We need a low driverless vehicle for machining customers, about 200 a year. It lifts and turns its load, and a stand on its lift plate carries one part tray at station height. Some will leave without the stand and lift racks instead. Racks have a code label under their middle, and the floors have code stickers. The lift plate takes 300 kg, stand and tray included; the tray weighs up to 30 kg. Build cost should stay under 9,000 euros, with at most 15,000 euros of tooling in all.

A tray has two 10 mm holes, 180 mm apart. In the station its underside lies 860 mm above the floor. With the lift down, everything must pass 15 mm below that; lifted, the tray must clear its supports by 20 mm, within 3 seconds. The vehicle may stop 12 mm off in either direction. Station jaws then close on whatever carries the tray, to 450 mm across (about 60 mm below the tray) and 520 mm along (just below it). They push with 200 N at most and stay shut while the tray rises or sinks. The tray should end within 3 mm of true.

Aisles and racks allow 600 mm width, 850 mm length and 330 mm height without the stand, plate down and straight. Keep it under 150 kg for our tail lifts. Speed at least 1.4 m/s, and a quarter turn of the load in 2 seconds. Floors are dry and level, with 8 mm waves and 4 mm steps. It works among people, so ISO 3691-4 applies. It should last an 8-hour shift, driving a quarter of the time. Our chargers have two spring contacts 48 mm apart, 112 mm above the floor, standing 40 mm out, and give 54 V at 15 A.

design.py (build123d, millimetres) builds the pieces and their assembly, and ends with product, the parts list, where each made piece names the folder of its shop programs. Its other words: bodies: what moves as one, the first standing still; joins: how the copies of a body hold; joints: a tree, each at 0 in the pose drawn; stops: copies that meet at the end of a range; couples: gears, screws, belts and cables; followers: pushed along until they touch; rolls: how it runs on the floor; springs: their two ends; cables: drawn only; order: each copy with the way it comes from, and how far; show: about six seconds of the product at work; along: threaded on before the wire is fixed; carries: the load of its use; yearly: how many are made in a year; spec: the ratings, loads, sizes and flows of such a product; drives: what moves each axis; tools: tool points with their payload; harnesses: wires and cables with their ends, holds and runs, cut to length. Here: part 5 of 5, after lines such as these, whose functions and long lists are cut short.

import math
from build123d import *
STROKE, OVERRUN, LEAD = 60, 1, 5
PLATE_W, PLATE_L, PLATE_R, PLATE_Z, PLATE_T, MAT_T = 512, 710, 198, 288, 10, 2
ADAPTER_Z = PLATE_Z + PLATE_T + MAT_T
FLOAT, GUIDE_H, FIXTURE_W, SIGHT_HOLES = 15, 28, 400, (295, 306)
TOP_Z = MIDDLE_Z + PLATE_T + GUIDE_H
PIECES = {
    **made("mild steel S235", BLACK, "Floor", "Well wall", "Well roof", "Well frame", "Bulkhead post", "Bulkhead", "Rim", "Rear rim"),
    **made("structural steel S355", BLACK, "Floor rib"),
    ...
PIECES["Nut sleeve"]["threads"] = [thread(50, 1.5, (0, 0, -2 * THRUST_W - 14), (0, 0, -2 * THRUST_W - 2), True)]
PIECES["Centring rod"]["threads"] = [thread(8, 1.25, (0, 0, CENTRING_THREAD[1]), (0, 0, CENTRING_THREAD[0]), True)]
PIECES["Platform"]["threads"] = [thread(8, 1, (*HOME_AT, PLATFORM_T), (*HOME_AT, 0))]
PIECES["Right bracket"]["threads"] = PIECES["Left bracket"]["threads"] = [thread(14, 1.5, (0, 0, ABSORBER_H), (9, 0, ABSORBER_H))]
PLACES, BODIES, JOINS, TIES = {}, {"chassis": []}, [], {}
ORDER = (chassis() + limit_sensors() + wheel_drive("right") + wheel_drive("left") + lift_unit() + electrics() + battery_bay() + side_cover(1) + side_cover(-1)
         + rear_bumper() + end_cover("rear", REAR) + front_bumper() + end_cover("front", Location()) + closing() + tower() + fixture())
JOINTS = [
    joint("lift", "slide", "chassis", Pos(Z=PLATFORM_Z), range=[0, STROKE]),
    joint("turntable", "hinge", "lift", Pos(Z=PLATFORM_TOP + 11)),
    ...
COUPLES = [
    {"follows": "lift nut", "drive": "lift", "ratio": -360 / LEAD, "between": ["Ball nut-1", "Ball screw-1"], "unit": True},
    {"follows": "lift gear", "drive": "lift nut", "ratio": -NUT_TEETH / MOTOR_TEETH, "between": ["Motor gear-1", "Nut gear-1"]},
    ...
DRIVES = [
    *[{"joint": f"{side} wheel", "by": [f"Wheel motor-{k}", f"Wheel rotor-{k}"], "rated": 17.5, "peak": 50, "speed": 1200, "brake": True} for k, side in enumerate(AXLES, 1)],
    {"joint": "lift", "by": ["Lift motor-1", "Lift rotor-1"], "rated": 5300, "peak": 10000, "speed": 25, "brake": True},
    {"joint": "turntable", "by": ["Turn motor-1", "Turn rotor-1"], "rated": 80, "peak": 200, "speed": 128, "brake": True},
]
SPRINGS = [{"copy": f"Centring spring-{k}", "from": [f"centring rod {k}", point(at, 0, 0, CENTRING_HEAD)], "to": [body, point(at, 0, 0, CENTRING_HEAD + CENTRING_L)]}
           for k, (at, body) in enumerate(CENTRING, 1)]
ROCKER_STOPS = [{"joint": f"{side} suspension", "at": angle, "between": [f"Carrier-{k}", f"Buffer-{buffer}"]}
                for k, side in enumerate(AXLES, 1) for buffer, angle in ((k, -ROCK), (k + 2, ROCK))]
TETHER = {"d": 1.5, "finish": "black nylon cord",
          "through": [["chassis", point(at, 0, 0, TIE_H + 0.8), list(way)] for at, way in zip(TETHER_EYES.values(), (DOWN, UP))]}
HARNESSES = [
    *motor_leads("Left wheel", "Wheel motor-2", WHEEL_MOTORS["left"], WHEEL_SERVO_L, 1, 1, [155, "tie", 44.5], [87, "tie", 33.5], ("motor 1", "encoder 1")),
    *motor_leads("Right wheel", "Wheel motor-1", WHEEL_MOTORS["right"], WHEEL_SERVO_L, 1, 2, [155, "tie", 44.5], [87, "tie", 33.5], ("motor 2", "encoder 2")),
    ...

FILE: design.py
product = {
    "name": "Lifting AGV with turntable and floating tray fixture",
    "yearly": 200,
    "pieces": PIECES,
    "bodies": BODIES,
    "joins": JOINS,
    "joints": JOINTS,
    "couples": COUPLES,
    "drives": DRIVES,
    "springs": SPRINGS,
    "stops": ROCKER_STOPS,
    "cables": [TETHER],
    "followers": [{"joint": f"plunger {k}", "between": [f"Absorber cap-{k}", f"Lug-{(k + 1) // 2}"], "toward": -1} for k in range(1, 9)]
    + [{"joint": f"centring rod {k}", "between": [f"Centring rod-{k}", f"Spring block-{3 * ((k + 1) // 2)}"], "toward": -1} for k in range(1, 5)],
    "rolls": {"along": [0, -1, 0], "wheels": [["right wheel", "Tyre-1"], ["left wheel", "Tyre-2"], *[[f"caster wheel {k}", f"Caster wheel-{k}"] for k in range(1, 5)]]},
    "tools": [{"on": "Top plate-1", "at": [0, 0, TOP_Z + PLATE_T], "payload_kg": 30}, {"on": "Lift plate-1", "at": [0, 0, ADAPTER_Z], "payload_kg": 240}],
    "carries": [{"on": ["Top plate-1"], "newtons": 300}, {"on": ["Lift plate-1"], "newtons": 2400}],  # with the tower, the lift's rated 300 kg
    "harnesses": HARNESSES,
    "order": ORDER,
    "show": [
        {"move": {"roll": 400}, "seconds": 1.5},
        {"move": {"lift": STROKE}, "seconds": 2.4},
        {"move": {"turntable": 90}, "seconds": 1.2},
        {"move": {"cross float": FLOAT, "length float": -FLOAT}, "seconds": 0.6},
        {"move": {"lift": 0, "turntable": 0, "cross float": 0, "length float": 0, "roll": 0}, "seconds": 2.4},
    ],
    "spec": {"grams": 116000, "volts": 48, "run_hours": 8},  # 93 kg for the base and an estimated 23 for the tower, which weighs 33 as drawn
}
